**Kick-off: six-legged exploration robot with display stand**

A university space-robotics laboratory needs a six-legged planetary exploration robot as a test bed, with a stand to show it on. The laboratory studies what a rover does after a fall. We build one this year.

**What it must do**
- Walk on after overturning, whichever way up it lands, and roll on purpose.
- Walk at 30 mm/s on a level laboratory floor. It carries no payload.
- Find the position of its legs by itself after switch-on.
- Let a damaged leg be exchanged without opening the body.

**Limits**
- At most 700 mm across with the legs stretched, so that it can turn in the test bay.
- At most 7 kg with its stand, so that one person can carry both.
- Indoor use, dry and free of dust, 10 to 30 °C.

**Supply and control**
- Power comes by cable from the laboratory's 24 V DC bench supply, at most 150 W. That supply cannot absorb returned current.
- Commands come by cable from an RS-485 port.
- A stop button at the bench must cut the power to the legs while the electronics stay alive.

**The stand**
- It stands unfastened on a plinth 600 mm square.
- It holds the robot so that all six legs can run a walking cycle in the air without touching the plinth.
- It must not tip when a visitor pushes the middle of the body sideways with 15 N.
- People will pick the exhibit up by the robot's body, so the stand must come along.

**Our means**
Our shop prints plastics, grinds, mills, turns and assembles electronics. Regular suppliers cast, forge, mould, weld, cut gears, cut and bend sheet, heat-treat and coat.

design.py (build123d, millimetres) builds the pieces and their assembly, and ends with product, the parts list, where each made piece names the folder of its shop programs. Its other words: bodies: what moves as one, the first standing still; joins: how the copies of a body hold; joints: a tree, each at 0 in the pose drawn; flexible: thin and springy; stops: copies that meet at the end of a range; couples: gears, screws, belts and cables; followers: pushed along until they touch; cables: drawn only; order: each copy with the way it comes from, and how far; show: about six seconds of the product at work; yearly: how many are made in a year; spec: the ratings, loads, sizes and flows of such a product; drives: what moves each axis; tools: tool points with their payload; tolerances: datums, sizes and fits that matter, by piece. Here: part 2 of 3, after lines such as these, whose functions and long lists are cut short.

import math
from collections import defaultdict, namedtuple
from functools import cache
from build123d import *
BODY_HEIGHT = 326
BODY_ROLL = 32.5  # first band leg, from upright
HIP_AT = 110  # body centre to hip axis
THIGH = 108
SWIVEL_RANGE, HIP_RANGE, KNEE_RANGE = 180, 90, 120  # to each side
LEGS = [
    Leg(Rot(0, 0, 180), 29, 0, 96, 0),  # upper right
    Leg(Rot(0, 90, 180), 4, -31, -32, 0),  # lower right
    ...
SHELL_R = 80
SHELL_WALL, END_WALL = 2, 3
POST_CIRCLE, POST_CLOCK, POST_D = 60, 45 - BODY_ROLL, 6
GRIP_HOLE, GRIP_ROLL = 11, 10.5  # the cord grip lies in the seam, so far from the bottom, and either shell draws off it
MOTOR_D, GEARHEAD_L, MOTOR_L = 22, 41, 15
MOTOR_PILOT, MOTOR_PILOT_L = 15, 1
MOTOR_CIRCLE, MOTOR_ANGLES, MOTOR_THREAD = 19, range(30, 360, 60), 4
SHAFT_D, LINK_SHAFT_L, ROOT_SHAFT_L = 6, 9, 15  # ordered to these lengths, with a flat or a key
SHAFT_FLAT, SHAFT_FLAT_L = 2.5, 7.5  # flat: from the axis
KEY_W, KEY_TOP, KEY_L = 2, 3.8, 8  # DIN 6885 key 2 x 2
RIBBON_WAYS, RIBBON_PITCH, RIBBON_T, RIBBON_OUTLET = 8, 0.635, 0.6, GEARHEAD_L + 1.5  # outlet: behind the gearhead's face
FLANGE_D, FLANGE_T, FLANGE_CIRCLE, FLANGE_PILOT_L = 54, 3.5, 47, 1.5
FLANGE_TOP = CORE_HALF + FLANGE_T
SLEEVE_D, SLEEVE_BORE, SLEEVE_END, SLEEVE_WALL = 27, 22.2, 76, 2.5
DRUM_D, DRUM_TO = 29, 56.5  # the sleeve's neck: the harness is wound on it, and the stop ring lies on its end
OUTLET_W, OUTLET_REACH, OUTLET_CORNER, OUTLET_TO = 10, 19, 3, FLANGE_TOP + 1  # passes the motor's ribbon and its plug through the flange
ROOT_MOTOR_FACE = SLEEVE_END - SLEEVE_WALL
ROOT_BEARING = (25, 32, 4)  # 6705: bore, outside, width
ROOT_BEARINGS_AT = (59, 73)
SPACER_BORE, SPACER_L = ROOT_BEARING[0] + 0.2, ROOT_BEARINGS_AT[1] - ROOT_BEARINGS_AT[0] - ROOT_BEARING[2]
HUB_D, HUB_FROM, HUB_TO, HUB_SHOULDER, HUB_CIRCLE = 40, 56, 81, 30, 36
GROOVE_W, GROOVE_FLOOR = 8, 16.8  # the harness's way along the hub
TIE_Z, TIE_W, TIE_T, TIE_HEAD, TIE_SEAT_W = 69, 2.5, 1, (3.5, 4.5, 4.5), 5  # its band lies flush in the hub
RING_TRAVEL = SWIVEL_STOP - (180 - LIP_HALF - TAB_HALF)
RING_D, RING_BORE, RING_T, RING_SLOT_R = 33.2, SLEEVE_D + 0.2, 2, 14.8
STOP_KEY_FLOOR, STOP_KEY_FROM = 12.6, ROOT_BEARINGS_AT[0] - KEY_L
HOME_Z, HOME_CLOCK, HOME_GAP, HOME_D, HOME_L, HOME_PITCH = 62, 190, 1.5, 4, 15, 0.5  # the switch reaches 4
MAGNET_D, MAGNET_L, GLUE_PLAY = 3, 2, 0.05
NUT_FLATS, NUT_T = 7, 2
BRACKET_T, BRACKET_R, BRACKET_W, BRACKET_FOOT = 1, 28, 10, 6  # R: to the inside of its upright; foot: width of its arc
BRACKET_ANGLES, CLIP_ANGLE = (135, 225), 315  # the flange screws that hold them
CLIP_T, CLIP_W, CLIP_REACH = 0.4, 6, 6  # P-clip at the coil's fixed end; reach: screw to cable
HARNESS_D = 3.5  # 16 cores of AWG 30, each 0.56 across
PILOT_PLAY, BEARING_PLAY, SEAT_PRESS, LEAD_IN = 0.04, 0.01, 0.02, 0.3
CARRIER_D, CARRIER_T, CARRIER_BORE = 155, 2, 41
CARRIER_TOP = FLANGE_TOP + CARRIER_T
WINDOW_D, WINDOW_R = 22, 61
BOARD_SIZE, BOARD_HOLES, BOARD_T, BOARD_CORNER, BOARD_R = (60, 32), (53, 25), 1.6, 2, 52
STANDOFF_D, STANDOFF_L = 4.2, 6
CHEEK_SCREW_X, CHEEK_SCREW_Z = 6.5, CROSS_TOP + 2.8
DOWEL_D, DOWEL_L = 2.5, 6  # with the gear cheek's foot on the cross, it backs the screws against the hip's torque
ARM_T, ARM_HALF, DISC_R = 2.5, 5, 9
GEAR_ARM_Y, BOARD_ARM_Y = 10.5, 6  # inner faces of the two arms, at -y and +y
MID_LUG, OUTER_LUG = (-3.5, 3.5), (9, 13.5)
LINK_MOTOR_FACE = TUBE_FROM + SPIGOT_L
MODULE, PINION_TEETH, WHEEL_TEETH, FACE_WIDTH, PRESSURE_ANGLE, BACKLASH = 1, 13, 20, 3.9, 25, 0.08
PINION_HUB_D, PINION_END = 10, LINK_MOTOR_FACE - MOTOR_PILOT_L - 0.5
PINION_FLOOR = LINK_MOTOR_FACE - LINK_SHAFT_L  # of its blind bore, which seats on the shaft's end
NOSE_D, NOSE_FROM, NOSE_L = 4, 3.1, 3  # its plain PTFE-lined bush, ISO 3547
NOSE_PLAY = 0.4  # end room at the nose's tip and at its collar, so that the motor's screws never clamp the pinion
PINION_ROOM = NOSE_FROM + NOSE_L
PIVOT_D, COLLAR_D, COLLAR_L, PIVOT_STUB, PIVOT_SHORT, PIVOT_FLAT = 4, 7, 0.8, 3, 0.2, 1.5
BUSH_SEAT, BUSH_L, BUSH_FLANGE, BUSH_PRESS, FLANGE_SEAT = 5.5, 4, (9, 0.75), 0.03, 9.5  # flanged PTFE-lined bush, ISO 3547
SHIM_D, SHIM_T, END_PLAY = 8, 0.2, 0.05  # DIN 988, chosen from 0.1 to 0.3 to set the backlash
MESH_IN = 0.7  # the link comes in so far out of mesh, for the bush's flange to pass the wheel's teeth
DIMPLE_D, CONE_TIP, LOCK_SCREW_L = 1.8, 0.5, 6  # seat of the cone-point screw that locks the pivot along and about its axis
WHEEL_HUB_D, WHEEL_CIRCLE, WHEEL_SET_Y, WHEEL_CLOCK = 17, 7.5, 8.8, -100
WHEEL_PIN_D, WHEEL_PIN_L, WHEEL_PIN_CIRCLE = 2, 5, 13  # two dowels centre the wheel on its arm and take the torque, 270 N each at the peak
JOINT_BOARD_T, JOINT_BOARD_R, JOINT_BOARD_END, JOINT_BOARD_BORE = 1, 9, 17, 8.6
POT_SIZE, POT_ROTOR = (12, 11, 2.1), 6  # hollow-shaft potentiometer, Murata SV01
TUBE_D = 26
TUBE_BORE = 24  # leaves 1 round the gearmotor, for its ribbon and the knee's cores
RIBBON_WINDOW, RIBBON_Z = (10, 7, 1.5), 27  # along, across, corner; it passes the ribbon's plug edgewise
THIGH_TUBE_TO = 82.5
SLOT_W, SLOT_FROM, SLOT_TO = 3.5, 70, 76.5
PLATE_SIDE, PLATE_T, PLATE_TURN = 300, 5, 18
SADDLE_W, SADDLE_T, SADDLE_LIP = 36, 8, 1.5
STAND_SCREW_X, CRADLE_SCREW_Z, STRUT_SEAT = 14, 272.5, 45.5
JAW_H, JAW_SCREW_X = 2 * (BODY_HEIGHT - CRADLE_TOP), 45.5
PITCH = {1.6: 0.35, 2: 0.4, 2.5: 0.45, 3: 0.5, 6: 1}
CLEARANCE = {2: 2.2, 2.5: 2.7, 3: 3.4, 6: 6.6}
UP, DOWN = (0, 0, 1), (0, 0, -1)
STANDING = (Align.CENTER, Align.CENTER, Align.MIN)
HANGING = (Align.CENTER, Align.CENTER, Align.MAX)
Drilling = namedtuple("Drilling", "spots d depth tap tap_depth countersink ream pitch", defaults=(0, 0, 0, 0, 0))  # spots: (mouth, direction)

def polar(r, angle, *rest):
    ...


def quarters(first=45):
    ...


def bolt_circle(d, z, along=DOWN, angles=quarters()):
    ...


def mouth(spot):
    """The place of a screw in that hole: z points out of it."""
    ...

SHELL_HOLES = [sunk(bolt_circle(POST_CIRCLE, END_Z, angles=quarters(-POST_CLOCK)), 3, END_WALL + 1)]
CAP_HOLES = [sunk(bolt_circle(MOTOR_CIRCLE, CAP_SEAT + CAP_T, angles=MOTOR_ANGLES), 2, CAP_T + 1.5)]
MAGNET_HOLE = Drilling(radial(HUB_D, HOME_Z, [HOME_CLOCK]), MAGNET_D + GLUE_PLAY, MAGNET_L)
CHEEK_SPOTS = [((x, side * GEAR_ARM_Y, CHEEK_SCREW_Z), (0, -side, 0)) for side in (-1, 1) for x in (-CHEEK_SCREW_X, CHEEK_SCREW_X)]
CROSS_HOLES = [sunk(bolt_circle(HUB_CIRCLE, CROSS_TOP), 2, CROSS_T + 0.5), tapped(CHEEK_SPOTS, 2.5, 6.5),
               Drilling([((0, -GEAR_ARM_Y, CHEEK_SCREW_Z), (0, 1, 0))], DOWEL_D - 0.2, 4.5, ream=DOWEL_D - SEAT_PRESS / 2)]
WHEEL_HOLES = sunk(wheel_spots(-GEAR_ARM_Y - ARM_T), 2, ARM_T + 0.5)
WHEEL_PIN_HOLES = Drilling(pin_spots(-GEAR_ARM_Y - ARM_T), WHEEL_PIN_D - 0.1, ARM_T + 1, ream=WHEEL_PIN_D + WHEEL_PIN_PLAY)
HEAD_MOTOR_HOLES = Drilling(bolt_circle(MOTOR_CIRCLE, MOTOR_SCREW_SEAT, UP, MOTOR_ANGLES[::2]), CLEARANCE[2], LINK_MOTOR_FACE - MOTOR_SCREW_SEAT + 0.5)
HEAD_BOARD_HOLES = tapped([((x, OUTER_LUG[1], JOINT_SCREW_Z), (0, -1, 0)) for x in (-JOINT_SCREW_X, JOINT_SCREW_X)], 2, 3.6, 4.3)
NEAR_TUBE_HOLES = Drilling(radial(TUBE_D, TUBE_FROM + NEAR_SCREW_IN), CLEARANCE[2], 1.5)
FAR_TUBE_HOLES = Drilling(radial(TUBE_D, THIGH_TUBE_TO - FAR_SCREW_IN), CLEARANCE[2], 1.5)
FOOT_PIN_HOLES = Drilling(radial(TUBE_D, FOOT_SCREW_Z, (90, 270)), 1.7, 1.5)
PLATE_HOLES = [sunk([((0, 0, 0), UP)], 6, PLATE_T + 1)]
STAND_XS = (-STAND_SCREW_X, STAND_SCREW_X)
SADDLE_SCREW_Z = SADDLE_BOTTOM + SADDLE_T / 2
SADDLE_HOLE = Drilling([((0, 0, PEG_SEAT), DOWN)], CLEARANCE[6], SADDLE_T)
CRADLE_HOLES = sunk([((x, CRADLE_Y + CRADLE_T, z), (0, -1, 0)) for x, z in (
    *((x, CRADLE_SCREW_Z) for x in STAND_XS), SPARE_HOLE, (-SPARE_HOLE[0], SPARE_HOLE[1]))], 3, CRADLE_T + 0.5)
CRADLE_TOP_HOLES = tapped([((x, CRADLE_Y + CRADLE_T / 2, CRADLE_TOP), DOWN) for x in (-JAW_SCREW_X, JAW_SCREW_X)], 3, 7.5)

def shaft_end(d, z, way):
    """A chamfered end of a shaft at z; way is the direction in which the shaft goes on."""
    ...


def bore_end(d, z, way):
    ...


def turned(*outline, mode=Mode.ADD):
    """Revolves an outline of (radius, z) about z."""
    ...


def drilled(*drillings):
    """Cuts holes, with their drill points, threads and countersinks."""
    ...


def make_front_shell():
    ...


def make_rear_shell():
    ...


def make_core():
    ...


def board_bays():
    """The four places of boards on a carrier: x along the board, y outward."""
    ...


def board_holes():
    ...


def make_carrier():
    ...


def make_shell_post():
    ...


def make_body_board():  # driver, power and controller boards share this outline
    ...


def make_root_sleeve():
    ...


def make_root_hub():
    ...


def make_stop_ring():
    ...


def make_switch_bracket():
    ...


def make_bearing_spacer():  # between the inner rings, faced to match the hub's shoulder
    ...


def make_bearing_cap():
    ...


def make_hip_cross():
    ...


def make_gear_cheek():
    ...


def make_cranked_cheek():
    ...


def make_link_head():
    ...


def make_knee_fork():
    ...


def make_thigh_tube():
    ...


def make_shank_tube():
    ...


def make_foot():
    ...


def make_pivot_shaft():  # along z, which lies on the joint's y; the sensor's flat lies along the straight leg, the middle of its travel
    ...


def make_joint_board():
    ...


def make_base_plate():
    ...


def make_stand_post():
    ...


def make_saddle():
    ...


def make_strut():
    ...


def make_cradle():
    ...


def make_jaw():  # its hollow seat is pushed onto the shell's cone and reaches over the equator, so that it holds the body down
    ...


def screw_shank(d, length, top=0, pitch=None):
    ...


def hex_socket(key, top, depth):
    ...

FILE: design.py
@cache
def make_cone_screw(d, length):  # ISO 4027
    with BuildPart() as screw:
        turned((0, 0), (d / 2, 0), (d / 2, (d - CONE_TIP) / 2 - length), (CONE_TIP / 2, -length), (0, -length))
        hex_socket(0.45 * d, 0, 0.39 * length)
    return screw.part


@cache
def make_dowel(d, length):  # ISO 2338
    with BuildPart() as dowel:
        Cylinder(d / 2, length, align=STANDING)
        chamfer(dowel.edges().filter_by(GeomType.CIRCLE), d / 10)
    return dowel.part


@cache
def make_pivot_bush():  # the flange lies at z = 0
    bore, outside = (PIVOT_D + 0.03) / 2, BUSH_SEAT + BUSH_PRESS
    with BuildPart() as bush:
        turned((bore + LEAD_IN, 0), (BUSH_FLANGE[0] / 2, 0), (BUSH_FLANGE[0] / 2, BUSH_FLANGE[1]), (outside / 2, BUSH_FLANGE[1]),
               *shaft_end(outside, BUSH_L, -1)[::-1], (bore, BUSH_L), (bore, LEAD_IN))
    return bush.part


@cache
def make_shim():
    with BuildPart() as shim:
        turned((PIVOT_D / 2 + 0.03, 0), (SHIM_D / 2, 0), (SHIM_D / 2, SHIM_T), (PIVOT_D / 2 + 0.03, SHIM_T))
    return shim.part


@cache
def make_nose_bush():
    bore, outside = NOSE_D + 0.03, BUSH_SEAT + BUSH_PRESS
    with BuildPart() as bush:
        turned((bore / 2, 0), *shaft_end(outside, 0, 1), (outside / 2, NOSE_L), *bore_end(bore, NOSE_L, -1))
    return bush.part


GROOVE_R = GROOVE_FLOOR + HARNESS_D / 2 + 0.05  # the harness's middle


@cache
def make_hub_tie():  # round the hub's seat and over the harness
    seat, cable = HUB_D / 2 - TIE_T, HARNESS_D / 2 + 0.05
    leaves = math.degrees(math.acos((seat - cable) / GROOVE_R))
    with BuildPart() as tie:
        with Locations((-seat - TIE_HEAD[0] / 2, 0, 0)):
            Box(*TIE_HEAD)
        for grown, mode in ((TIE_T, Mode.ADD), (0, Mode.SUBTRACT)):
            with BuildSketch():
                with BuildLine():
                    back = CenterArc((0, 0), seat + grown, leaves, 360 - 2 * leaves)
                    front = CenterArc((GROOVE_R, 0), cable + grown, -leaves, 2 * leaves)
                    Line(back @ 1, front @ 0)
                    Line(front @ 1, back @ 0)
                make_face()
            extrude(amount=TIE_W / 2, both=True, mode=mode)
    return tie.part


CLIP_LOOP_Z = CLIP_T + HARNESS_D / 2


@cache
def make_harness_clip():  # its screw at the origin, its loop toward -x
    with BuildPart() as clip:
        with BuildSketch(Plane.XZ):
            with Locations((-CLIP_REACH, CLIP_LOOP_Z)):
                Circle(CLIP_LOOP_Z)
            with Locations((-CLIP_REACH, 0)):
                Rectangle(CLIP_REACH + CLIP_W / 2, 2 * CLIP_T, align=(Align.MIN, Align.MIN))
            with Locations((-CLIP_REACH, CLIP_LOOP_Z)):
                Circle(HARNESS_D / 2, mode=Mode.SUBTRACT)
        extrude(amount=CLIP_W / 2, both=True)
        Cylinder(CLEARANCE[3] / 2, 2 * CLIP_T, align=STANDING, mode=Mode.SUBTRACT)
    return clip.part


@cache
def make_stop_key():  # DIN 6885 B
    with BuildPart() as key:
        Box(KEY_W, KEY_W - SEAT_PRESS, KEY_L, align=(Align.MIN, Align.CENTER, Align.MIN))
    return key.part


@cache
def make_standoff():  # self-clinching; its head, which sinks into the sheet, is left off
    with BuildPart() as standoff:
        Cylinder(STANDOFF_D / 2, STANDOFF_L, align=STANDING)
        Cylinder(2.5 / 2, STANDOFF_L, align=STANDING, mode=Mode.SUBTRACT)
    return standoff.part


MOTOR_HOLES = Drilling(bolt_circle(MOTOR_CIRCLE, 0, angles=MOTOR_ANGLES), 2, MOTOR_THREAD)
SHAFT_INSIDE, CARRIER_DISC = 6, 6


def output_shaft(length):
    """The last planet carrier with its shaft."""
    turned((0, -SHAFT_INSIDE), (CARRIER_DISC, -SHAFT_INSIDE), (CARRIER_DISC, 2 - SHAFT_INSIDE), (SHAFT_D / 2, 2 - SHAFT_INSIDE),
           *shaft_end(SHAFT_D, length, -1)[::-1], (0, length))


@cache
def make_gearmotor():  # front face at z = 0
    back, r, bore = -GEARHEAD_L - MOTOR_L, MOTOR_D / 2, SHAFT_D / 2 + 0.03
    with BuildPart() as case:
        room = [(0, -SHAFT_INSIDE - 0.05), (CARRIER_DISC + 0.1, -SHAFT_INSIDE - 0.05), (CARRIER_DISC + 0.1, 2.05 - SHAFT_INSIDE), (bore, 2.05 - SHAFT_INSIDE)]
        turned(*room, (bore, MOTOR_PILOT_L),
               *shaft_end(MOTOR_PILOT - PILOT_PLAY, MOTOR_PILOT_L, -1), ((MOTOR_PILOT - PILOT_PLAY) / 2, 0), *shaft_end(MOTOR_D, 0, -1),
               (r, 0.5 - GEARHEAD_L), (r - 0.5, -GEARHEAD_L), (r, -0.5 - GEARHEAD_L), *shaft_end(MOTOR_D, back, 1)[::-1], (0, back))
        drilled(MOTOR_HOLES)
    return case.part


@cache
def make_link_output():
    with BuildPart() as shaft:
        output_shaft(LINK_SHAFT_L)
        with Locations((SHAFT_FLAT, 0, LINK_SHAFT_L - SHAFT_FLAT_L)):
            Box(SHAFT_D, SHAFT_D, SHAFT_FLAT_L, align=(Align.MIN, Align.CENTER, Align.MIN), mode=Mode.SUBTRACT)
    return shaft.part


@cache
def make_root_output():
    with BuildPart() as shaft:
        output_shaft(ROOT_SHAFT_L)
        with BuildSketch(Plane.YZ):
            with Locations((0, ROOT_SHAFT_L - 1 - KEY_L / 2)):
                SlotOverall(KEY_L, KEY_W - 0.01, rotation=90)
        extrude(amount=KEY_TOP)
    return shaft.part


def race(size):
    return size[0] / 2 + (size[1] - size[0]) / 6


def raceway(size, play):
    """The groove in which the balls hold the two rings together."""
    r, middle = race(size) + play, size[2] / 2
    return [(r, middle - 0.5), (r - 0.35, middle - 0.2), (r - 0.35, middle + 0.2), (r, middle + 0.5)]


@cache
def make_inner_ring(size):
    with BuildPart() as ring:
        turned((race(size), 0), *raceway(size, 0), (race(size), size[2]), *bore_end(size[0], size[2], -1), *bore_end(size[0], 0, 1)[::-1])
    return ring.part


@cache
def make_outer_ring(size):  # with its balls and shields
    with BuildPart() as ring:
        land, r = size[1] / 2 - (size[1] - size[0]) / 6, race(size) + 0.02
        turned(*shaft_end(size[1], 0, 1), *shaft_end(size[1], size[2], -1)[::-1], (land, size[2]), (land, size[2] - 0.2), (r, size[2] - 0.2),
               *raceway(size, 0.02)[::-1], (r, 0.2), (land, 0.2), (land, 0))
    return ring.part


def bevel_cone(teeth, mate):
    """Pitch radius, the pitch circle's distance from the apex, the cone angle, and the toe's size over the heel's."""
    r, h = MODULE * teeth / 2, MODULE * mate / 2
    return r, h, math.atan2(r, h), 1 - FACE_WIDTH / math.hypot(r, h)


def heel_point(teeth, mate, rise):
    r, h, cone, _ = bevel_cone(teeth, mate)
    return r + rise * math.cos(cone), h - rise * math.sin(cone)


def cut_bevel_teeth(teeth, mate):
    """Straight involute teeth about z, apex at the origin, with a gap on +x."""
    r, h, cone, toe = bevel_cone(teeth, mate)
    pitch, pressure = r / math.cos(cone), math.radians(PRESSURE_ANGLE)
    base, axis = pitch * math.cos(pressure), Vector(r, 0, h)

    def flank(radius, side):
        roll = math.acos(min(base / radius, 1))
        half = (math.pi * MODULE + BACKLASH) / (4 * pitch) + (math.tan(roll) - roll) - (math.tan(pressure) - pressure)
        across_axis, along_axis = heel_point(teeth, mate, radius - pitch)
        point = Vector(*polar(across_axis, math.degrees(side * half / math.cos(cone)), along_axis))
        return point * (axis.dot(axis) / axis.dot(point))

    low, top = max(base, pitch - MODULE), pitch + 1.25 * MODULE
    sections = []
    for size in (0.8 * toe, 1.1):
        (a, b, c, d), (e, f, g, k) = ([flank(radius, side) * size for radius in (pitch - 1.25 * MODULE, low, (pitch + top) / 2 - 0.25 * MODULE, top)] for side in (1, -1))
        sections.append(Wire([Edge.make_line(a, b), Edge.make_three_point_arc(b, c, d), Edge.make_line(d, k),
                              Edge.make_three_point_arc(k, g, f), Edge.make_line(f, e), Edge.make_line(e, a)]))
    with PolarLocations(0, teeth):
        add(Solid.make_loft(sections, ruled=True), mode=Mode.SUBTRACT)


def bevel_rim(teeth, mate):
    """Outline of the toothed rim: toe root, toe tip, heel tip, heel root."""
    toe = bevel_cone(teeth, mate)[3]
    tip, root = heel_point(teeth, mate, MODULE), heel_point(teeth, mate, -1.4 * MODULE)
    return [(root[0] * toe, root[1] * toe), (tip[0] * toe, tip[1] * toe), tip, root]


WHEEL_SET = [((WHEEL_HUB_D / 2, 0, WHEEL_SET_Y), (-1, 0, 0))]
WHEEL_TAPS = Drilling(bolt_circle(WHEEL_CIRCLE, GEAR_ARM_Y), 2, 4.2)
WHEEL_PIN_SEATS = bolt_circle(WHEEL_PIN_CIRCLE, GEAR_ARM_Y, angles=(90, 270))
MID_BUSH_Y = MID_LUG[0] - BUSH_FLANGE[1]


@cache
def make_bevel_pinion():
    rim, collar = bevel_rim(PINION_TEETH, WHEEL_TEETH), PINION_ROOM + NOSE_PLAY
    with BuildPart() as pinion:
        turned((0, NOSE_FROM + NOSE_PLAY), *shaft_end(NOSE_D, NOSE_FROM + NOSE_PLAY, 1), (NOSE_D / 2, collar), (BUSH_SEAT / 2, collar),
               (BUSH_SEAT / 2, rim[0][1]), *rim, (PINION_HUB_D / 2, rim[3][1]), *shaft_end(PINION_HUB_D, PINION_END, -1)[::-1], (0, PINION_END))
        cut_bevel_teeth(PINION_TEETH, WHEEL_TEETH)
        with BuildSketch(Plane.XY.offset(PINION_FLOOR)):
            Circle(SHAFT_D / 2 + 0.005)
            with Locations((SHAFT_FLAT + 0.005, 0)):
                Rectangle(SHAFT_D, SHAFT_D, align=(Align.MIN, Align.CENTER), mode=Mode.SUBTRACT)
        extrude(amount=PINION_END - PINION_FLOOR, mode=Mode.SUBTRACT)
    return pinion.part


@cache
def make_bevel_wheel():
    rim = bevel_rim(WHEEL_TEETH, PINION_TEETH)
    boss, nose = COLLAR_D / 2, END_PLAY - MID_BUSH_Y
    with BuildPart() as wheel:
        turned(*bore_end(PIVOT_D, nose, 1)[::-1], (boss, nose), (boss, rim[0][1]), *rim, (WHEEL_HUB_D / 2, rim[3][1]),
               *shaft_end(WHEEL_HUB_D, GEAR_ARM_Y, -1)[::-1], (PIVOT_D / 2, GEAR_ARM_Y))
        cut_bevel_teeth(WHEEL_TEETH, PINION_TEETH)
        drilled(WHEEL_TAPS)
        with Locations(*[mouth(spot) for spot in WHEEL_PIN_SEATS]):
            Cylinder((WHEEL_PIN_D - SEAT_PRESS / 2) / 2, WHEEL_PIN_L - ARM_T + 0.2, align=HANGING, mode=Mode.SUBTRACT)
        with Locations(mouth(WHEEL_SET[0])):
            Cylinder(1, WHEEL_HUB_D / 2, align=HANGING, mode=Mode.SUBTRACT)
    return wheel.part


@cache
def make_pot_case():
    with BuildPart() as case:
        with BuildSketch():
            RectangleRounded(*POT_SIZE[:2], 3)
            Circle(POT_ROTOR / 2 + 0.05, mode=Mode.SUBTRACT)
        extrude(amount=POT_SIZE[2])
        with Locations((0, 0, 0.65)):
            Cylinder(POT_ROTOR / 2 + 1.1, 0.9, align=STANDING, mode=Mode.SUBTRACT)
    return case.part


@cache
def make_pot_rotor():
    with BuildPart() as rotor:
        Cylinder(POT_ROTOR / 2, POT_SIZE[2] - 0.1, align=STANDING)
        with Locations((0, 0, 0.6)):  # wiper disc
            Cylinder(POT_ROTOR / 2 + 1, 0.8, align=STANDING)
        with BuildSketch():
            Circle(PIVOT_D / 2)
            with Locations((0, PIVOT_FLAT + 0.02)):
                Rectangle(PIVOT_D, PIVOT_D, align=(Align.CENTER, Align.MIN), mode=Mode.SUBTRACT)
        extrude(amount=POT_SIZE[2], mode=Mode.SUBTRACT)
    return rotor.part


@cache
def make_home_switch():  # Hall switch in a threaded barrel; its face at z = 0
    with BuildPart() as switch:
        turned((0, 0), *screw_shank(HOME_D, HOME_L, pitch=HOME_PITCH))
    return switch.part


@cache
def make_switch_nut():  # ISO 4035
    with BuildPart() as nut:
        with BuildSketch():
            RegularPolygon(NUT_FLATS / 2, 6, major_radius=False)
            Circle(HOME_D / 2, mode=Mode.SUBTRACT)
        extrude(amount=NUT_T)
    return nut.part


@cache
def make_home_magnet():
    with BuildPart() as magnet:
        Cylinder(MAGNET_D / 2, MAGNET_L, align=STANDING)
        chamfer(magnet.edges().filter_by(GeomType.CIRCLE), 0.15)
    return magnet.part


GRIP_BORE, GRIP_HEAD, GRIP_BARB, GRIP_L, GRIP_SLIT = 7, (13, 2.5), 0.4, 6, 1.5


@cache
def make_cord_grip():  # the shell's outside at z = 0; its two halves close on the leads as it is pushed into the front shell's notch, and are drawn as one
    waist, wall = GRIP_HOLE / 2 - 0.02, SHELL_WALL + 0.25
    with BuildPart() as grip:
        turned(*bore_end(GRIP_BORE, GRIP_HEAD[1], -1)[::-1], *shaft_end(GRIP_HEAD[0], GRIP_HEAD[1], -1), (GRIP_HEAD[0] / 2, 0), (waist, 0), (waist, -wall),
               (waist + GRIP_BARB, -wall), (waist - 1, -GRIP_L), (GRIP_BORE / 2, -GRIP_L))
        with Locations((0, 0, GRIP_HEAD[1] - 1)):
            Box(GRIP_SLIT, 2 * GRIP_HEAD[0], 2 * GRIP_L, align=HANGING, mode=Mode.SUBTRACT)
    return grip.part


# Two-way JST housings, each of another series, so that none fits a wrong socket: width, depth, length, pitch. The motors' lead and plug are sized for 6 A
PLUGS = {"Tether plug": (7.9, 7.7, 13.2, 3.96), "Logic plug": (5.7, 4.1, 7.8, 2.5), "Host plug": (5.8, 3.7, 6.9, 2)}


@cache
def make_plug(width, depth, length, pitch):  # its lead enters at z = 0
    with BuildPart() as plug:
        Box(width, depth, length, align=STANDING)
        with Locations((0, depth / 2, length / 3)):  # key rib
            Box(2, 1.6, 2 * length / 3, align=STANDING)
        with Locations(*[(side * pitch / 2, 0, length) for side in (-1, 1)]):
            Box(pitch / 2, pitch / 2, 2 * length / 3, align=HANGING, mode=Mode.SUBTRACT)
    return plug.part


# ================================================================ where every copy stands
places, bodies = defaultdict(list), defaultdict(list)
joins, joints, couples, followers, stops, drives, order, cables = [], [], [], [], [], [], [], []


def at(frame, x=0, y=0, z=0):
    return tuple(round(v, 4) for v in (frame * Pos(x, y, z)).position)


def way(frame, x=0, y=0, z=0):
    return tuple(round(v, 6) for v in (frame * Pos(x, y, z)).position - frame.position)


def copy_of(piece, place, body="frame"):
    places[piece].append(place)
    bodies[body].append(name := f"{piece}-{len(places[piece])}")
    return name


def put(names, frame=None, side=UP, travel=20):
    """One step of the assembly: the copies come from that side of the frame."""
    step = {"put": [names] if isinstance(names, str) else list(names)}
    return step | {"from": way(frame, *side), "travel": travel} if frame else step


def group(name, *steps):
    order.append({"group": name, "steps": list(steps)})
    return "@" + name


def screws(piece, frame, spots, body="frame", lift=0, travel=14):
    """Screws in those holes, their heads lift above the mouths; those that point one way go in together."""
    by_side = defaultdict(list)
    for spot in spots:
        by_side[tuple(-v for v in spot[1])].append(copy_of(piece, frame * mouth(spot) * Pos(0, 0, lift), body))
    return [put(names, frame, side, travel) for side, names in by_side.items()]


def root_bearing(place, turning, hub):
    rings = [copy_of("Root bearing inner ring", place), copy_of("Root bearing outer ring", place, turning)]
    joins.append([rings[1], hub, "press"])
    return rings


def pressed(piece, place, body, housing):
    joins.append([name := copy_of(piece, place, body), housing, "press"])
    return name


WORLD = Location()
BODY = Pos(0, 0, BODY_HEIGHT) * Rot(0, BODY_ROLL, 0)
ROOTS = [BODY * leg.root for leg in LEGS]
ENDS = ROOTS[4:]
YOKES = [root * Rot(0, 0, leg.swivel) for root, leg in zip(ROOTS, LEGS)]
THIGHS = [yoke * Pos(0, 0, HIP_AT) * Rot(0, leg.hip, 0) for yoke, leg in zip(YOKES, LEGS)]
SHANKS = [thigh * Pos(0, 0, THIGH) * Rot(0, leg.knee, 0) for thigh, leg in zip(THIGHS, LEGS)]
PLUS_Y, MINUS_Y = (0, 1, 0), (0, -1, 0)
ON_Y = Rot(-90, 0, 0)  # lays z on +y
STAND_ENDS = (Rot(0, 0, 180), WORLD)
GLAND = Pos(0, 0, BODY_HEIGHT) * Rot(0, 180 + GRIP_ROLL, 0) * Pos(0, 0, SHELL_R)


def build_stand():
    plate = Rot(0, 0, PLATE_TURN)
    steps = [put(copy_of("Base plate", plate)), put(copy_of("Stand post", Pos(0, 0, PLATE_T)), WORLD),
             *screws("Post screw", plate, PLATE_HOLES[0].spots, travel=22), put(saddle := copy_of("Saddle", WORLD), WORLD),
             *screws("Saddle screw", WORLD, SADDLE_HOLE.spots, travel=22)]
    for end in STAND_ENDS:
        steps += [put(copy_of("Strut", end), end, PLUS_Y), *screws("Strut screw", end, [((x, STRUT_SEAT, SADDLE_SCREW_Z), MINUS_Y) for x in STAND_XS]),
                  put(copy_of("Cradle", end), end, PLUS_Y), *screws("Cradle screw", end, CRADLE_HOLES.spots[:2])]
    order.extend(steps)
    return saddle


def fit_jaws():
    for end in STAND_ENDS:
        jaws = [copy_of("Jaw", end * Pos(0, 0, BODY_HEIGHT) * Rot(0, turn, 0)) for turn in (0, 180)]
        order.extend([put(jaws, end, PLUS_Y, 12), *screws("Jaw screw", end, CRADLE_TOP_HOLES.spots, lift=JAW_H, travel=32)])

def build_root(n):
    """The swivel: gearmotor in its sleeve, stop ring and hub on two bearings round it."""
    root, yoke, leg, turning, loose = ROOTS[n], YOKES[n], LEGS[n], f"yoke {n + 1}", f"stop ring {n + 1}"
    sleeve, hub = copy_of("Root sleeve", root), copy_of("Root hub", yoke, turning)
    motor = [copy_of("Root gearmotor", root * Pos(0, 0, ROOT_MOTOR_FACE)), copy_of("Root gearmotor shaft", yoke * Pos(0, 0, ROOT_MOTOR_FACE), turning)]
    low, high = (root_bearing(root * Pos(0, 0, z), turning, hub) for z in ROOT_BEARINGS_AT)
    joints.append({"name": f"swivel {n + 1}", "type": "hinge", "on": "frame", "moves": turning, "at": at(root, z=SLEEVE_END), "axis": way(root, z=1),
                   "range": [-SWIVEL_RANGE - leg.swivel, SWIVEL_RANGE - leg.swivel]})
    # 474 x 0.63 makes 2 N m of the motor's 6.7 mN m, and 3 of its 10 at the driver's limit; 67 degrees a second at the rated torque
    drives.append({"joint": f"swivel {n + 1}", "by": motor, "rated": 2, "peak": 3, "speed": 55, "brake": False})
    joins.append([key := copy_of("Stop key", root * Pos(STOP_KEY_FLOOR, 0, STOP_KEY_FROM)), sleeve, "glue"])  # set in retaining compound
    ring = copy_of("Stop ring", root * Pos(0, 0, DRUM_TO), loose)
    joints.append({"name": loose, "type": "hinge", "on": "frame", "moves": loose, "at": at(root, z=DRUM_TO + RING_T / 2), "axis": way(root, z=1),
                   "range": [-RING_TRAVEL, RING_TRAVEL]})
    followers.append({"joint": loose, "between": [ring, hub], "pushed": True})
    stops.extend({"joint": loose, "at": side * RING_TRAVEL, "between": [ring, key]} for side in (-1, 1))
    magnet = copy_of("Home magnet", yoke * mouth(MAGNET_HOLE.spots[0]) * Pos(0, 0, -MAGNET_L), turning)
    joins.append([magnet, hub, "glue"])
    hub_set = group(f"hub {n + 1}", put(hub), put(magnet, yoke, polar(1, HOME_CLOCK, 0), 6), put(low, root, DOWN, 10),
                    put(copy_of("Bearing spacer", root * Pos(0, 0, ROOT_BEARINGS_AT[1] - SPACER_L)), root), put(high, root, UP, 10))
    return group(f"root unit {n + 1}", put(sleeve), put(key, root, (1, 0, 0), 6), put(motor, root, DOWN, 70), put(ring, root, UP, 36), put(hub_set, root, UP, 36),
                 put(copy_of("Bearing cap", root), root), *screws("Root screw", root, CAP_HOLES[0].spots))


def flange_seat(n):
    """What the flange's screws bear on: the end units' hold the carriers too."""
    return FLANGE_TOP if n < 4 else CARRIER_TOP


def switch_frame(n):
    """The home switch's face; z points at the hub."""
    return ROOTS[n] * mouth((polar(HUB_D / 2 + HOME_GAP, HOME_CLOCK, HOME_Z), polar(1, HOME_CLOCK, 0)))


def bolt_root(n):
    """The flange's four screws, which also hold the home switch's bracket and the harness's clip; the tie goes on last."""
    root, switch, seat = ROOTS[n], switch_frame(n), flange_seat(n)
    upright = HUB_D / 2 + HOME_GAP - BRACKET_R
    inner, outer = (copy_of("Switch nut", switch * Pos(0, 0, z)) for z in (upright, upright - BRACKET_T - NUT_T))
    sensor = group(f"home switch {n + 1}", put(copy_of("Home switch", switch)), put(inner, switch, UP, 10),
                   put(copy_of("Switch bracket", root * Rot(0, 0, HOME_CLOCK) * Pos(0, 0, seat)), switch, DOWN, 12), put(outer, switch, DOWN, 10))
    clip = root * Rot(0, 0, CLIP_ANGLE) * Pos(FLANGE_CIRCLE / 2, 0, seat)
    steps = [put(sensor, root, UP, 55), put(copy_of("Harness clip", clip)) | {"path": [way(clip, z=6), way(clip, z=6, x=10)]}]
    for angle in quarters():
        under = BRACKET_T * (angle in BRACKET_ANGLES) + 2 * CLIP_T * (angle == CLIP_ANGLE)
        steps += screws("Flange screw" if n < 4 else "End flange screw", root, bolt_circle(FLANGE_CIRCLE, seat + under, angles=[angle]))
    tie = copy_of("Hub tie", YOKES[n] * Pos(0, 0, TIE_Z), f"yoke {n + 1}")  # holds the harness in its groove
    joins.append([tie, f"Root hub-{n + 1}", "tie"])
    return [*steps, put(tie) | {"in_place": "tied"}]


def bay_toward(end, direction):
    """The board's place on that carrier which lies toward that direction; z = 0 is the board's top."""
    lift = Pos(0, 0, FLANGE_TOP + STANDOFF_L + BOARD_T)
    return max((ENDS[end] * lift * bay for bay in board_bays()), key=lambda bay: Vector(way(bay, y=1)).dot(Vector(direction)))


# Each band leg's driver stands beside it; the other boards fill the bays that are left.
DRIVER_BAYS = [*(bay_toward(leg.end, way(root, z=1)) for root, leg in zip(ROOTS[:4], LEGS)),
               bay_toward(0, way(ROOTS[3], z=1)), bay_toward(1, way(ROOTS[0], z=1))]
POWER_BAY, CONTROLLER_BAY = bay_toward(1, way(ROOTS[2], z=1)), bay_toward(1, way(ROOTS[1], z=1))


def build_carrier(end):
    frame = ENDS[end]
    carrier = copy_of("Carrier", frame * Pos(0, 0, FLANGE_TOP))
    boards = [("Driver board", bay) for bay, leg in zip(DRIVER_BAYS, LEGS) if leg.end == end]
    boards += [("Power board", POWER_BAY), ("Controller board", CONTROLLER_BAY)] if end else []
    standoffs = [pressed("Standoff", bay * Pos(x, y, -BOARD_T - STANDOFF_L), "frame", carrier) for _, bay in boards for x, y in board_holes()]
    post_spots = bolt_circle(POST_CIRCLE, FLANGE_TOP, UP, quarters(-POST_CLOCK))
    steps = [put(carrier), put(standoffs, frame, DOWN, 10), put([copy_of("Shell post", frame * Pos(*p) * Pos(0, 0, CARRIER_T)) for p, _ in post_spots], frame),
             *screws("Carrier screw", frame, post_spots), put([copy_of(piece, bay * Pos(0, 0, -BOARD_T)) for piece, bay in boards], frame)]
    for _, bay in boards:
        steps += screws("Board screw", bay, [((x, y, 0), DOWN) for x, y in board_holes()])
    return group(f"carrier {end + 1}", *steps)


def build_body(saddle):
    steps = [put(copy_of("Core", BODY))]
    for n, root in enumerate(ROOTS):
        steps.append(put(build_root(n), root))
        if n < 4:
            steps += bolt_root(n)
    for end, frame in enumerate(ENDS):
        steps += [put(build_carrier(end), frame, UP, 62), *bolt_root(4 + end)]
    shells = [copy_of("Front shell", ENDS[0]), copy_of("Rear shell", ENDS[1])]
    front, rear = ([put(shell, frame, UP, 95), *screws("Shell screw", frame, SHELL_HOLES[0].spots)] for shell, frame in zip(shells, ENDS))
    steps += [*front, put(grip := copy_of("Cord grip", GLAND), ENDS[1], UP, 12), *rear]
    joins.append([grip, shells[0], "press"])
    joins.extend([shell, bed, "rests"] for k, shell in enumerate(shells) for bed in (saddle, f"Strut-{k + 1}"))
    order.append(put(group("body", *steps), WORLD, UP, 110))
    fit_jaws()


def wheel_frame(parent):
    """z along the wheel toward its arm, x toward its set screw."""
    return parent * Rot(0, WHEEL_CLOCK - 90, 0) * Rot(90, 0, 0)


def fit_wheel(parent, body):
    """The bevel wheel, dowelled and screwed to the gear arm of the parent link."""
    wheel = copy_of("Bevel wheel", wheel_frame(parent), body)
    pins = [pressed("Wheel dowel", parent * Pos(*point) * ON_Y, body, wheel) for point, _ in WHEEL_PIN_HOLES.spots]
    return wheel, [put(wheel, parent, UP, 22), put(pins, parent, MINUS_Y, 8), *screws("Wheel screw", parent, WHEEL_HOLES.spots, body)]


def build_link(joint, parent, link, bend, limit, on, body, wheel, tube_piece, far_end):
    """A hip or knee with the link that it moves. The pinion walks round the fixed wheel and carries its motor along."""
    ratio = WHEEL_TEETH / PINION_TEETH
    mesh = -90 + 180 / PINION_TEETH + ratio * (WHEEL_CLOCK - bend)
    rotor, geared = f"{joint} pinion", link * Rot(0, 0, mesh)
    face = Pos(0, 0, LINK_MOTOR_FACE) * Rot(180, 0, 0)
    head = copy_of("Link head", link, body)
    motor = [copy_of("Link gearmotor", link * face, body), copy_of("Link gearmotor shaft", geared * face, rotor)]
    pinion = copy_of("Bevel pinion", geared, rotor)
    nose = pressed("Pinion bearing", link * Pos(0, 0, NOSE_FROM), body, head)
    mid = pressed("Pivot bush", link * Pos(0, MID_BUSH_Y) * ON_Y, body, head)
    outer = pressed("Pivot bush", link * Pos(0, OUTER_LUG[1] - SHIM_T) * Rot(90, 0, 0), body, head)
    whole = group(body, put(head), put(mid, link, MINUS_Y, 6), put(outer, link, PLUS_Y, 6), put(nose, link, UP, 18), put(pinion, link, UP, 18), put(motor, link),
                  *screws("Motor screw", link, HEAD_MOTOR_HOLES.spots, body, travel=26),
                  put(copy_of(tube_piece, link, body), link, UP, 70),  # the ribbon is threaded through its window first, and drawn after it
                  *screws("Tube screw", link, NEAR_TUBE_HOLES.spots, body, travel=6), *far_end)
    pivot_frame = parent * Rot(0, WHEEL_CLOCK - 90, 0) * ON_Y
    top = Pos(0, 0, OUTER_LUG[1] + JOINT_BOARD_T)
    board = copy_of("Joint board", link * ON_Y * Pos(0, 0, OUTER_LUG[1]), body)
    pot = [copy_of("Potentiometer", link * ON_Y * top, body), copy_of("Potentiometer rotor", pivot_frame * top * Pos(0, 0, 0.1), on)]
    joins.append([pot[0], board, "solder"])
    sensor = group(f"{joint} sensor", put(board), put(pot, link, PLUS_Y, 6))
    pivot = group(f"{joint} pivot", put(copy_of("Pivot shaft", pivot_frame, on)),
                  put(copy_of("Pivot shim", pivot_frame * Pos(0, 0, OUTER_LUG[1] - SHIM_T), on), link, MINUS_Y, 24))
    tip = (PIVOT_D - DIMPLE_D + CONE_TIP) / 2
    order.extend([put(whole) | {"path": [way(link, y=MESH_IN), way(link, y=MESH_IN, z=24)]}, put(pivot, link, PLUS_Y, 26),
                  *screws("Pivot lock screw", wheel_frame(parent), WHEEL_SET, on, tip + LOCK_SCREW_L - WHEEL_HUB_D / 2, 20),
                  put(sensor, link, PLUS_Y, 6), *screws("Joint board screw", link, HEAD_BOARD_HOLES.spots, body, JOINT_BOARD_T, 6)])
    joints.append({"name": joint, "type": "hinge", "on": on, "moves": body, "at": at(link), "axis": way(link, y=1), "range": [-limit - bend, limit - bend]})
    joints.append({"name": rotor, "type": "hinge", "on": body, "moves": rotor, "at": at(link, z=LINK_MOTOR_FACE), "axis": way(link, z=1)})
    couples.append({"follows": rotor, "drive": joint, "ratio": -ratio, "between": [pinion, wheel]})
    # 401 x 0.63 x 20 / 13 x 0.9 makes 2.5 N m of the motor's 7.1 mN m, and 3.5 of its 10 at the driver's limit; 51 degrees a second at the rated torque
    drives.append({"joint": joint, "by": motor, "rated": 2.5, "peak": 3.5, "speed": 50, "brake": False})


def build_leg(n):
    leg, yoke, thigh, shank = LEGS[n], YOKES[n], THIGHS[n], SHANKS[n]
    on_yoke, on_thigh, on_shank = (f"{link} {n + 1}" for link in ("yoke", "thigh", "shank"))
    hip, knee = yoke * Pos(0, 0, HIP_AT), thigh * Pos(0, 0, THIGH)
    hip_wheel, steps = fit_wheel(hip, on_yoke)
    cross = copy_of("Hip cross", yoke, on_yoke)
    dowel = pressed("Cheek dowel", yoke * Pos(0, -GEAR_ARM_Y - ARM_T, CHEEK_SCREW_Z) * ON_Y, on_yoke, cross)
    whole = group(on_yoke, put(cross), put(dowel, hip, MINUS_Y, 6), put(copy_of("Gear cheek", hip, on_yoke), hip, MINUS_Y),
                  put(copy_of("Cranked cheek", hip, on_yoke), hip, PLUS_Y), *screws("Cheek screw", yoke, CHEEK_SPOTS, on_yoke, ARM_T), *steps)
    order.extend([put(whole, yoke), *screws("Root screw", yoke, CROSS_HOLES[0].spots, on_yoke)])
    knee_wheel, steps = fit_wheel(knee, on_thigh)
    fork = group(f"fork {n + 1}", put(copy_of("Knee fork", knee, on_thigh)), *steps)
    build_link(f"hip {n + 1}", hip, thigh, leg.hip, HIP_RANGE, on_yoke, on_thigh, hip_wheel, "Thigh tube",
               [put(fork, thigh, UP, 10), *screws("Tube screw", thigh, FAR_TUBE_HOLES.spots, on_thigh, travel=6)])
    build_link(f"knee {n + 1}", knee, shank, leg.knee, KNEE_RANGE, on_thigh, on_shank, knee_wheel, "Shank tube",
               [put(copy_of("Foot", shank, on_shank), shank, UP, 10), *screws("Foot screw", shank, FOOT_PIN_HOLES.spots, on_shank, travel=6)])


build_body(build_stand())
for number in range(len(LEGS)):
    build_leg(number)


# ================================================================ wiring
# Sockets on the boards, as (x, y, height with its plug); the tall plugs and the thick cables stand inboard, where the cone is high
SH, PH, XH, VH = 6.3, 8, 9.8, 16.5  # JST's series
DRIVER_SOCKETS = {"leg": (-15, -11.3, SH), "swivel": (-1, 12.6, SH), "home": (9, 12.6, SH), "bus": (15, -12, PH)}
POWER_OUTLETS = [(x, y, PH) for y in (-12, -6, 0) for x in (-11.3, 11.3)]
POWER_SOCKETS = {"motors": (0, -9.5, VH), "logic": (-25.5, -3, XH), "controller": (25.5, -2.5, PH)}
CONTROLLER_SOCKETS = {"bus": (-14, -11.8, PH), "host": (0, -11.8, PH)}
JOINT_SOCKET_Z = 10.2
CORE_D, BRANCH_D, LEAD_D = 0.56, 2.6, 1.6  # AWG 30: one core, a jacket of seven or nine, and one of three
BUS_D = 3.4  # five cores of AWG 26
TETHER_DS = (3.8, 2.8, 2.8)  # twisted pairs: AWG 18 for the motors, AWG 24 for the logic and the host
BEND = 3.2  # radius of a cable's bends, times its diameter
# The harness winds on the sleeve's neck from its clip to the hub's groove. At one stop it still lies loose on the drum, at the other it opens to a radius of 25
COIL_R, COIL_TO, COIL_SWEEP = 20, 50, 720 + CLIP_ANGLE
GAP_R = (MOTOR_D + TUBE_BORE) / 4  # between gearmotor and tube
ARCH_R, ARCH_LOW = 50, 55  # where cables cross over the boards
GREY, WHITE, RED, SLEEVED, TAPE = "#9a9da0 plastic", "white plastic", "#c4283a plastic", "#4a4c50 plastic", "black plastic"


def via(body, frame, point, direction):
    return [body, at(frame, *point), tuple(round(v, 4) for v in Vector(way(frame, *direction)).normalized())]


def cable(d, finish, *through):
    cables.append({"d": d, "finish": finish, "through": list(through)})


def backward(through):
    return [[body, point, tuple(-v for v in direction)] for body, point, direction in reversed(through)]


def socket(bay, spot):
    """A cable as it rises out of a socket and its plug."""
    x, y, plug = spot
    return [via("frame", bay, (x, y, z), UP) for z in (0.3, plug)]


def over_boards(end, start, stop, bend):
    """An arch in the cone, between a cable that rises at start and one that rises at stop; a long one goes round the root unit."""
    a, b = ((ENDS[end].inverse() * Pos(*p[1])).position + Vector(0, 0, bend) for p in (start, stop))
    first = math.degrees(math.atan2(a.Y, a.X))
    sweep = (math.degrees(math.atan2(b.Y, b.X)) - first + 180) % 360 - 180
    count = int(abs(sweep) // 45) if abs(sweep) > 75 else 0
    turns = [first + sweep * (k + 1) / (count + 1) for k in range(count)]
    corners = [a, *(Vector(*polar(ARCH_R, turn, max(a.Z, b.Z, ARCH_LOW))) for turn in turns), b]
    out, back = (Vector((q - p).X, (q - p).Y).normalized() for p, q in (corners[:2], corners[-2:]))
    crowns = [via("frame", ENDS[end], a + out * bend, out), via("frame", ENDS[end], b - back * bend, back)]
    if not turns and (b - a).dot(out) < 3 * bend:
        return [via("frame", ENDS[end], ((a + b).X / 2, (a + b).Y / 2, max(a.Z, b.Z)), out)]
    if not turns and abs(a.Z - b.Z) > bend / 2:  # it falls away from the higher end, as the cone does
        return [crowns[b.Z > a.Z]]
    return [crowns[0], *(via("frame", ENDS[end], here, after - before) for before, here, after in zip(corners, corners[1:], corners[2:])), crowns[1]]


def joined(end, one, other, d):
    return [*one, *over_boards(end, one[-1], other[-1], BEND * d), *backward(other)]


WINDOW_HEIGHTS = (CARRIER_TOP - 2, CARRIER_TOP + 12)


def window(root, shift, side=1, end=1):
    """A cable as it rises through the carrier's window beside that band leg: side along its x, end along its y."""
    x, z = polar(WINDOW_R, 45)
    return [via("frame", root, (side * (x + shift[0]), end * y, z + shift[1]), (0, end, 0)) for y in WINDOW_HEIGHTS]


def wire_root(n):
    """Driver to swivel motor and home switch, and the leg's harness through its clip, its coil and the hub's groove."""
    leg, root, yoke, bay, turning, seat = LEGS[n], ROOTS[n], YOKES[n], DRIVER_BAYS[n], f"yoke {n + 1}", flange_seat(n)
    ribbon = [via("frame", root, (MOTOR_D / 2, 0, ROOT_MOTOR_FACE - RIBBON_OUTLET), (1, 0, 0)), via("frame", root, (DRUM_D / 2 + 2, 0, OUTLET_TO), (1, 0, 1.5)),
              via("frame", root, (CARRIER_BORE / 2, 0, CARRIER_TOP + 1), (1, 0, 0))]
    ribbon += [via("frame", root, (34, 8, 38), (0.5, 1, 0.3)), *window(root, (-1, 3))] if n < 4 else [via("frame", root, (30, 4, CARRIER_TOP + 1), (1, 0.6, 0)), via("frame", root, (34, 7, 46), UP)]
    cable(RIBBON_T, WHITE, *joined(leg.end, ribbon, socket(bay, DRIVER_SOCKETS["swivel"]), RIBBON_T))

    home = [via("frame", switch_frame(n), (0, 0, -HOME_L), DOWN)]
    if n < 4:
        home = joined(leg.end, [*home, via("frame", root, (-44, -2, 56), (0, 1, -0.8)), *window(root, (-2, -1), side=-1)], socket(bay, DRIVER_SOCKETS["home"]), LEAD_D)
    else:
        target, side = socket(bay, DRIVER_SOCKETS["home"]), 1 if leg.end else -1
        home.append(via("frame", root, polar(44, HOME_CLOCK + 11 * side, HOME_Z - 2), polar(1, HOME_CLOCK + 90 * side, -0.2)))
        home += [*over_boards(leg.end, via("frame", root, polar(44, HOME_CLOCK, ARCH_LOW - 7), UP), target[-1], 7)[1:], *backward(target)]
    cable(LEAD_D, GREY, *home)

    low, sweep = seat + CLIP_LOOP_Z, COIL_SWEEP - leg.swivel
    radius, rise = COIL_R * COIL_SWEEP / sweep, BEND * HARNESS_D
    sweep -= math.degrees(rise / GROOVE_R)
    count = round(sweep / 60)
    radii = [FLANGE_CIRCLE / 2 - CLIP_REACH, COIL_R - 1, *[radius] * (count - 2), GROOVE_R]
    coil = [via("frame" if k < count / 2 else turning, root, polar(r, CLIP_ANGLE - sweep * k / count, low + (COIL_TO - low) * k / count),
                polar(1, CLIP_ANGLE - sweep * k / count - 90, 0.04 * (k > 0))) for k, r in enumerate(radii)]
    tail = [*backward(coil[:1]), via("frame", root, (18, -6.5, low + (0.6 if n < 4 else 0.2)), (1, 1, 0.2))]
    tail += [via("frame", root, (33, 12, 39), (0.5, 1, 0)), *window(root, (-4, -4))] if n < 4 else [via("frame", root, (34, 7, 49), UP)]
    cable(HARNESS_D, GREY, *joined(leg.end, socket(bay, DRIVER_SOCKETS["leg"]), tail, HARNESS_D), *coil[1:],
          *(via(turning, yoke, (GROOVE_R, 0, z), UP) for z in (COIL_TO + rise, HUB_TO)))


def draped(start, spots, end):
    """A cable from start to end over spots (body, frame, point); at each it heads from the one before to the one after."""
    points = [start[1], *(at(frame, *point) for _, frame, point in spots), end[1]]
    return [start, *(via(spot[0], WORLD, here, Vector(after) - Vector(before)) for spot, before, here, after in zip(spots, points, points[1:], points[2:])), end]


def in_gap(body, link, angle, z, way=UP):
    return via(body, link, polar(GAP_R, angle, z), way)


def through_window(body, link, x, lift=0):
    """A core as it slants in through the tube's window; lift: its layer."""
    return via(body, link, (x, TUBE_D / 2 + 0.6 + lift, RIBBON_Z - 1.5), (0, -0.6, 1))


def wire_joint(splice, link, body, bow):
    """From the splice beside a joint: the motor's ribbon, which bows out, enters the tube and runs along the gearhead, and the joint board's lead."""
    for k in range(RIBBON_WAYS):
        x = (k - (RIBBON_WAYS - 1) / 2) * RIBBON_PITCH
        beside, angle = link * Pos(x, 0), math.degrees(math.acos(x / GAP_R))
        start = [splice[0], tuple(Vector(splice[1]) + Vector(way(link, x=x))), splice[2]]
        cable(RIBBON_T, WHITE, *draped(start, [(body, beside, point) for point in bow], through_window(body, link, x)),
              *(in_gap(body, link, angle, z) for z in (RIBBON_Z + 4, LINK_MOTOR_FACE + RIBBON_OUTLET)))
    top = OUTER_LUG[1] + JOINT_BOARD_T
    cable(LEAD_D, WHITE, splice, *(via(body, link, (0, top + z, JOINT_SOCKET_Z), MINUS_Y) for z in (SH, 0.3)))


# The harness's two branches between the hub and the hip's splice, in the yoke's frame. Legs 1 and 3 carry spare length in loops; leg 6 is bent the other way.
HIP_SLACK = [(GREY, [(19, 7, 94), (14, 19, 101)]), (GREY, [(22, 4, 95), (19, 16, 102), (10, 24, 105)])]
HIP_LOOPS = {
    0: [(GREY, [(20, -6, 92), (20, -16, 102), (20, -16, 114), (20, -8, 123), (20, 3, 119), (19, 12, 104), (10, 22, 96), (0, 32, 98), (-9, 33, 110), (-17, 26, 115), (-20, 20, 106), (-13, 20, 98), (-3, 23, 102)]),
        (SLEEVED, [(23, -2, 100), (23, 12, 116), (11, 25, 128), (1, 38, 124), (-2, 43, 111), (-1, 37, 102), (0, 28, 104)])],
    2: [HIP_SLACK[0],
        (SLEEVED, [(16, -12, 91), (-3, -21, 90), (-22, -15, 91), (-28, -14, 104), (-31, -14, 118), (-24, -18, 132), (-4, -18, 132), (13, -4, 128), (20, 10, 118), (18, 20, 108), (9, 25, 105)])],
    5: [(GREY, [(16, 8, 92), (5, 18, 95), (-3, 24, 102)]), (GREY, [(18, 8, 94), (8, 22, 94), (0, 27, 100)])],
}
HIP_BOW, KNEE_BOW = [(5, 33, 13), (5, 36, 22), (3, 29, 26), (1, 20, 23)], [(-3, 24, 14)]


def wire_leg(n):
    yoke, thigh, shank = YOKES[n], THIGHS[n], SHANKS[n]
    on_yoke, on_thigh, on_shank = (f"{link} {n + 1}" for link in ("yoke", "thigh", "shank"))
    hip_splice, knee_splice = via(on_thigh, thigh, (1, 26, 3), UP), via(on_thigh, thigh, (-2, 30 if n == 4 else 27, THIGH - 4), (0, 0.25, 1))
    hub = via(on_yoke, yoke, (GROOVE_R, 0, HUB_TO), UP)
    for finish, loop in HIP_LOOPS.get(n, HIP_SLACK):
        cable(BRANCH_D, finish, *draped(hub, [(on_yoke, yoke, point) for point in loop], hip_splice))
    slot = via(on_thigh, thigh, polar(TUBE_D / 2, 135, SLOT_TO - 2.5), polar(1, 135, 1))
    # The knee's nine cores, drawn as a single one, follow the ribbon in, and lie along the gearmotor as far as the slot
    cable(CORE_D, WHITE, *draped(hip_splice, [(on_thigh, thigh * Pos(0, -RIBBON_T, -RIBBON_T), point) for point in HIP_BOW], through_window(on_thigh, thigh, 0, -RIBBON_T)),
          in_gap(on_thigh, thigh, 112, RIBBON_Z + 3, polar(1, 202, 0.8)), *(in_gap(on_thigh, thigh, angle, z) for angle, z in ((128, RIBBON_Z + 14), (135, SLOT_FROM))), slot)
    cable(BRANCH_D, GREY, *draped(slot, [(on_thigh, thigh, (-9, 19, THIGH_TUBE_TO + 4))], knee_splice))
    wire_joint(hip_splice, thigh, on_thigh, HIP_BOW)
    wire_joint(knee_splice, shank, on_shank, KNEE_BOW)


def wire_bus():
    """Power board to each driver and to the controller; the front drivers' cables cross the body through the windows."""
    crossings = {0: (1, (2, -4)), 1: (2, (2, -4)), 2: (3, (-5, 1)), 4: (3, (1, -5))}  # leg: the band leg whose window it takes, and where
    for n, outlet in zip((3, 0, 2, 1, 4, 5), POWER_OUTLETS):
        source, target = socket(POWER_BAY, outlet), socket(DRIVER_BAYS[n], DRIVER_SOCKETS["bus"])
        if n not in crossings:
            cable(BUS_D, GREY, *joined(1, source, target, BUS_D))
            continue
        beside, shift = crossings[n]
        side = BODY * Rot(0, 90 * beside, 0) * Rot(0, 0, 180)
        cable(BUS_D, GREY, *joined(1, source, window(side, shift, end=-1), BUS_D), *joined(0, window(side, shift), target, BUS_D))
    cable(BUS_D, GREY, *joined(1, socket(POWER_BAY, POWER_SOCKETS["controller"]), socket(CONTROLLER_BAY, CONTROLLER_SOCKETS["bus"]), BUS_D))


# The three tether leads as they hang, in the stand's frame. Each ends in a white shrink sleeve at its plug; the third has its spare length in a loop.
Hang = namedtuple("Hang", "point direction sleeve finish", defaults=(0, WHITE))  # sleeve: length of a marker or tape that ends there
TETHER = [
    [Hang((-38, 12, 222), (-0.8, 0.2, -1)), Hang((-47, 11, 196), DOWN, 5, TAPE), Hang((-49, 10, 164), (-0.2, 0, -1)), Hang((-60, 10, 122), (-0.1, 0, -1), 14)],
    [Hang((-25, 8, 215), (-0.1, 0.15, -1)), Hang((-21, 10, 188), (0.1, 0, -1), 4, TAPE), Hang((-19, 10, 160), (0.25, 0, -1)), Hang((-12, 10, 128), (-0.2, 0, -1), 6),
     Hang((-26, 10, 110), (-0.7, 0, -0.7), 7), Hang((-42, 10, 91), (-0.65, 0, -0.75), 14)],
    [Hang((-14, 18, 216), (0.35, 0.5, -1)), Hang((-2, 23, 186), (0.1, 0, -1)), Hang((-15, 23, 173), (-1, 0, 0.1)), Hang((-33, 23, 200), (-0.15, 0, 1)), Hang((-31, 24, 221), UP),
     Hang((-40, 26, 230), (-1, 0.1, 0)), Hang((-48, 23, 220), (0, -0.4, -1)), Hang((-47, 14.5, 196), (0.05, 0, -1), 5, TAPE), Hang((-27, 15, 156), (1, 0, -0.6), 9),
     Hang((-14, 16, 151), (1, 0.1, -0.3), 6, TAPE), Hang((-6, 17, 136), DOWN, 5)],
]
IN_GRIP, IN_WINDOW = [(1.6, 0), (-1.54, 1.43), (-1.54, -1.43)], [(-5.5, -5), (-5, 0), (-1, 0)]
SLEEVE_T = 0.3


def wire_tether():
    sockets = [(POWER_BAY, POWER_SOCKETS["motors"]), (POWER_BAY, POWER_SOCKETS["logic"]), (CONTROLLER_BAY, CONTROLLER_SOCKETS["host"])]
    for hanging, (bay, spot), d, strand, shift, plug in zip(TETHER, sockets, TETHER_DS, IN_GRIP, IN_WINDOW, PLUGS):
        lead = [*joined(1, socket(bay, spot), window(ROOTS[2], shift, end=-1), d), *(via("frame", GLAND, (*strand, z), UP) for z in (-GRIP_L, SADDLE_T))]
        for hang in hanging:
            end, heading = Vector(hang.point), Vector(hang.direction).normalized()
            lead += (straight := [via("frame", WORLD, end - heading * back, heading) for back in sorted({hang.sleeve, 0}, reverse=True)])
            if hang.sleeve:
                cable(round(d + 2 * SLEEVE_T, 1), hang.finish, *straight)
        cable(d, RED, *lead)
        order.append(put(copy_of(plug, Location(Plane(origin=end, z_dir=heading))), WORLD, PLUS_Y, 30))


# Rails. 24 V motors, 6 A at most: first red lead (AWG 18, JST VH), a 7 A fuse on the power board, then a 1.5 A fuse for each driver's bus cable (1 A; AWG 26, JST PH).
#   The latching stop button and its relay stand at the bench supply, which is no part of the robot, and cut this lead only.
# 24 V logic, 0.3 A: second red lead (JST XH), a 1 A fuse, a core of each bus cable; each driver and the controller make 3.3 V (1 A) of it.
#   Both rails come from one supply, which braking motors lift until the power board's TVS diode conducts, at 31 to 36 V; the converters take 42 V.
#   Its return passes a diode and a second 1 A fuse, so that the motors' current keeps to their own lead.
#   Third red lead (JST PH): RS-485 from the host to the controller. Each red lead is a twisted pair, drawn round
#   Both RS-485 ports of the controller, and that of each driver, have a TVS array at their socket.
# Each driver has three DRV8313 three-phase bridges, limited to 0.33 A, the joints' peak torque. Swivel motor and its Hall sensors: socket "swivel".
#   Home switch: socket "home".
#   Hip and knee motors, Hall sensors and potentiometers: socket "leg", by the 16-core harness (JST SHD, 1 A a way), which splits into a branch for each joint.
#   Each motor's own ribbon runs unbroken from the motor to the splice beside its joint; the tubes' windows have rounded edges.
# The splices beside the joints are in-line plugs; they and the plugs in the boards' sockets are drawn as cables that meet
for number in range(len(LEGS)):
    wire_root(number)
    wire_leg(number)
wire_bus()
wire_tether()


# ================================================================ materials and purchases
def made(folder, material, finish):
    return {"folder": folder, "material": material, "finish": finish}


def bought(name, finish, material=None, grams=None, threads=()):
    extra = {"material": material, "grams": grams, "threads": list(threads)}
    return {"bought": name, "finish": finish} | {key: value for key, value in extra.items() if value}


def tapped_list(spots, depth):
    return [{"male": False, "d": 2, "pitch": PITCH[2], "from": p, "to": tuple(Vector(p) + Vector(d) * depth)} for p, d in spots]


AL6061, AL7075, AL5052 = "aluminium 6061-T6", "aluminium 7075-T6", "aluminium 5052-H32"
BRIGHT, BLACK, STAINLESS, DARK = "aluminium", "black anodised", "stainless steel", "blackened steel"
ROOT_MOTOR = "brushless gear motor 22 x 56 mm, 24 V 6 W, 474:1, with Hall sensors"
LINK_MOTOR = "brushless gear motor 22 x 56 mm, 24 V 6 W, 401:1, with Hall sensors"
POT = "rotary position sensor SV01, 10 k potentiometer with hollow shaft"


def gait(lifted, stride, seconds):
    """One beat of the tripod gait, run in the air on the stand: three legs lift and swing while the other three push back."""
    move = {}
    for n, leg in enumerate(LEGS):
        up, side = (n in (0, 2, 4)) == lifted, math.copysign(1, leg.hip)
        move |= {f"swivel {n + 1}": stride if up else -stride, f"hip {n + 1}": -side * 25 if up else 0, f"knee {n + 1}": -leg.knee * (0.6 if up else -0.15)}
    return {"move": move, "seconds": seconds}


def stretch(knee, seconds):
    """All legs reach out along their root axes, as before a roll."""
    return {"move": {f"{joint} {n + 1}": value for n, leg in enumerate(LEGS)
                     for joint, value in (("swivel", 0), ("hip", -leg.hip), ("knee", math.copysign(knee, -leg.knee) - leg.knee))}, "seconds": seconds}


if __name__ == "__main__":
    assembly = Compound(children=[
        *[place * make_base_plate() for place in places["Base plate"]],  # Base plate
        *[place * make_stand_post() for place in places["Stand post"]],  # Stand post
        *[place * make_saddle() for place in places["Saddle"]],  # Saddle
        *[place * make_strut() for place in places["Strut"]],  # Strut
        *[place * make_cradle() for place in places["Cradle"]],  # Cradle
        *[place * make_jaw() for place in places["Jaw"]],  # Jaw
        *[place * make_front_shell() for place in places["Front shell"]],  # Front shell
        *[place * make_rear_shell() for place in places["Rear shell"]],  # Rear shell
        *[place * make_core() for place in places["Core"]],  # Core
        *[place * make_carrier() for place in places["Carrier"]],  # Carrier
        *[place * make_shell_post() for place in places["Shell post"]],  # Shell post
        *[place * make_body_board() for place in places["Driver board"]],  # Driver board
        *[place * make_body_board() for place in places["Power board"]],  # Power board
        *[place * make_body_board() for place in places["Controller board"]],  # Controller board
        *[place * make_root_sleeve() for place in places["Root sleeve"]],  # Root sleeve
        *[place * make_root_hub() for place in places["Root hub"]],  # Root hub
        *[place * make_stop_ring() for place in places["Stop ring"]],  # Stop ring
        *[place * make_switch_bracket() for place in places["Switch bracket"]],  # Switch bracket
        *[place * make_bearing_spacer() for place in places["Bearing spacer"]],  # Bearing spacer
        *[place * make_bearing_cap() for place in places["Bearing cap"]],  # Bearing cap
        *[place * make_hip_cross() for place in places["Hip cross"]],  # Hip cross
        *[place * make_gear_cheek() for place in places["Gear cheek"]],  # Gear cheek
        *[place * make_cranked_cheek() for place in places["Cranked cheek"]],  # Cranked cheek
        *[place * make_link_head() for place in places["Link head"]],  # Link head
        *[place * make_thigh_tube() for place in places["Thigh tube"]],  # Thigh tube
        *[place * make_knee_fork() for place in places["Knee fork"]],  # Knee fork
        *[place * make_shank_tube() for place in places["Shank tube"]],  # Shank tube
        *[place * make_foot() for place in places["Foot"]],  # Foot
        *[place * make_pivot_shaft() for place in places["Pivot shaft"]],  # Pivot shaft
        *[place * make_joint_board() for place in places["Joint board"]],  # Joint board
        *[place * make_gearmotor() for place in places["Root gearmotor"]],  # Root gearmotor
        *[place * make_root_output() for place in places["Root gearmotor shaft"]],  # Root gearmotor shaft
        *[place * make_gearmotor() for place in places["Link gearmotor"]],  # Link gearmotor
        *[place * make_link_output() for place in places["Link gearmotor shaft"]],  # Link gearmotor shaft
        *[place * make_bevel_pinion() for place in places["Bevel pinion"]],  # Bevel pinion
        *[place * make_bevel_wheel() for place in places["Bevel wheel"]],  # Bevel wheel
        *[place * make_inner_ring(ROOT_BEARING) for place in places["Root bearing inner ring"]],  # Root bearing inner ring
        *[place * make_outer_ring(ROOT_BEARING) for place in places["Root bearing outer ring"]],  # Root bearing outer ring
        *[place * make_nose_bush() for place in places["Pinion bearing"]],  # Pinion bearing
        *[place * make_pivot_bush() for place in places["Pivot bush"]],  # Pivot bush
        *[place * make_shim() for place in places["Pivot shim"]],  # Pivot shim
        *[place * make_dowel(DOWEL_D, DOWEL_L) for place in places["Cheek dowel"]],  # Cheek dowel
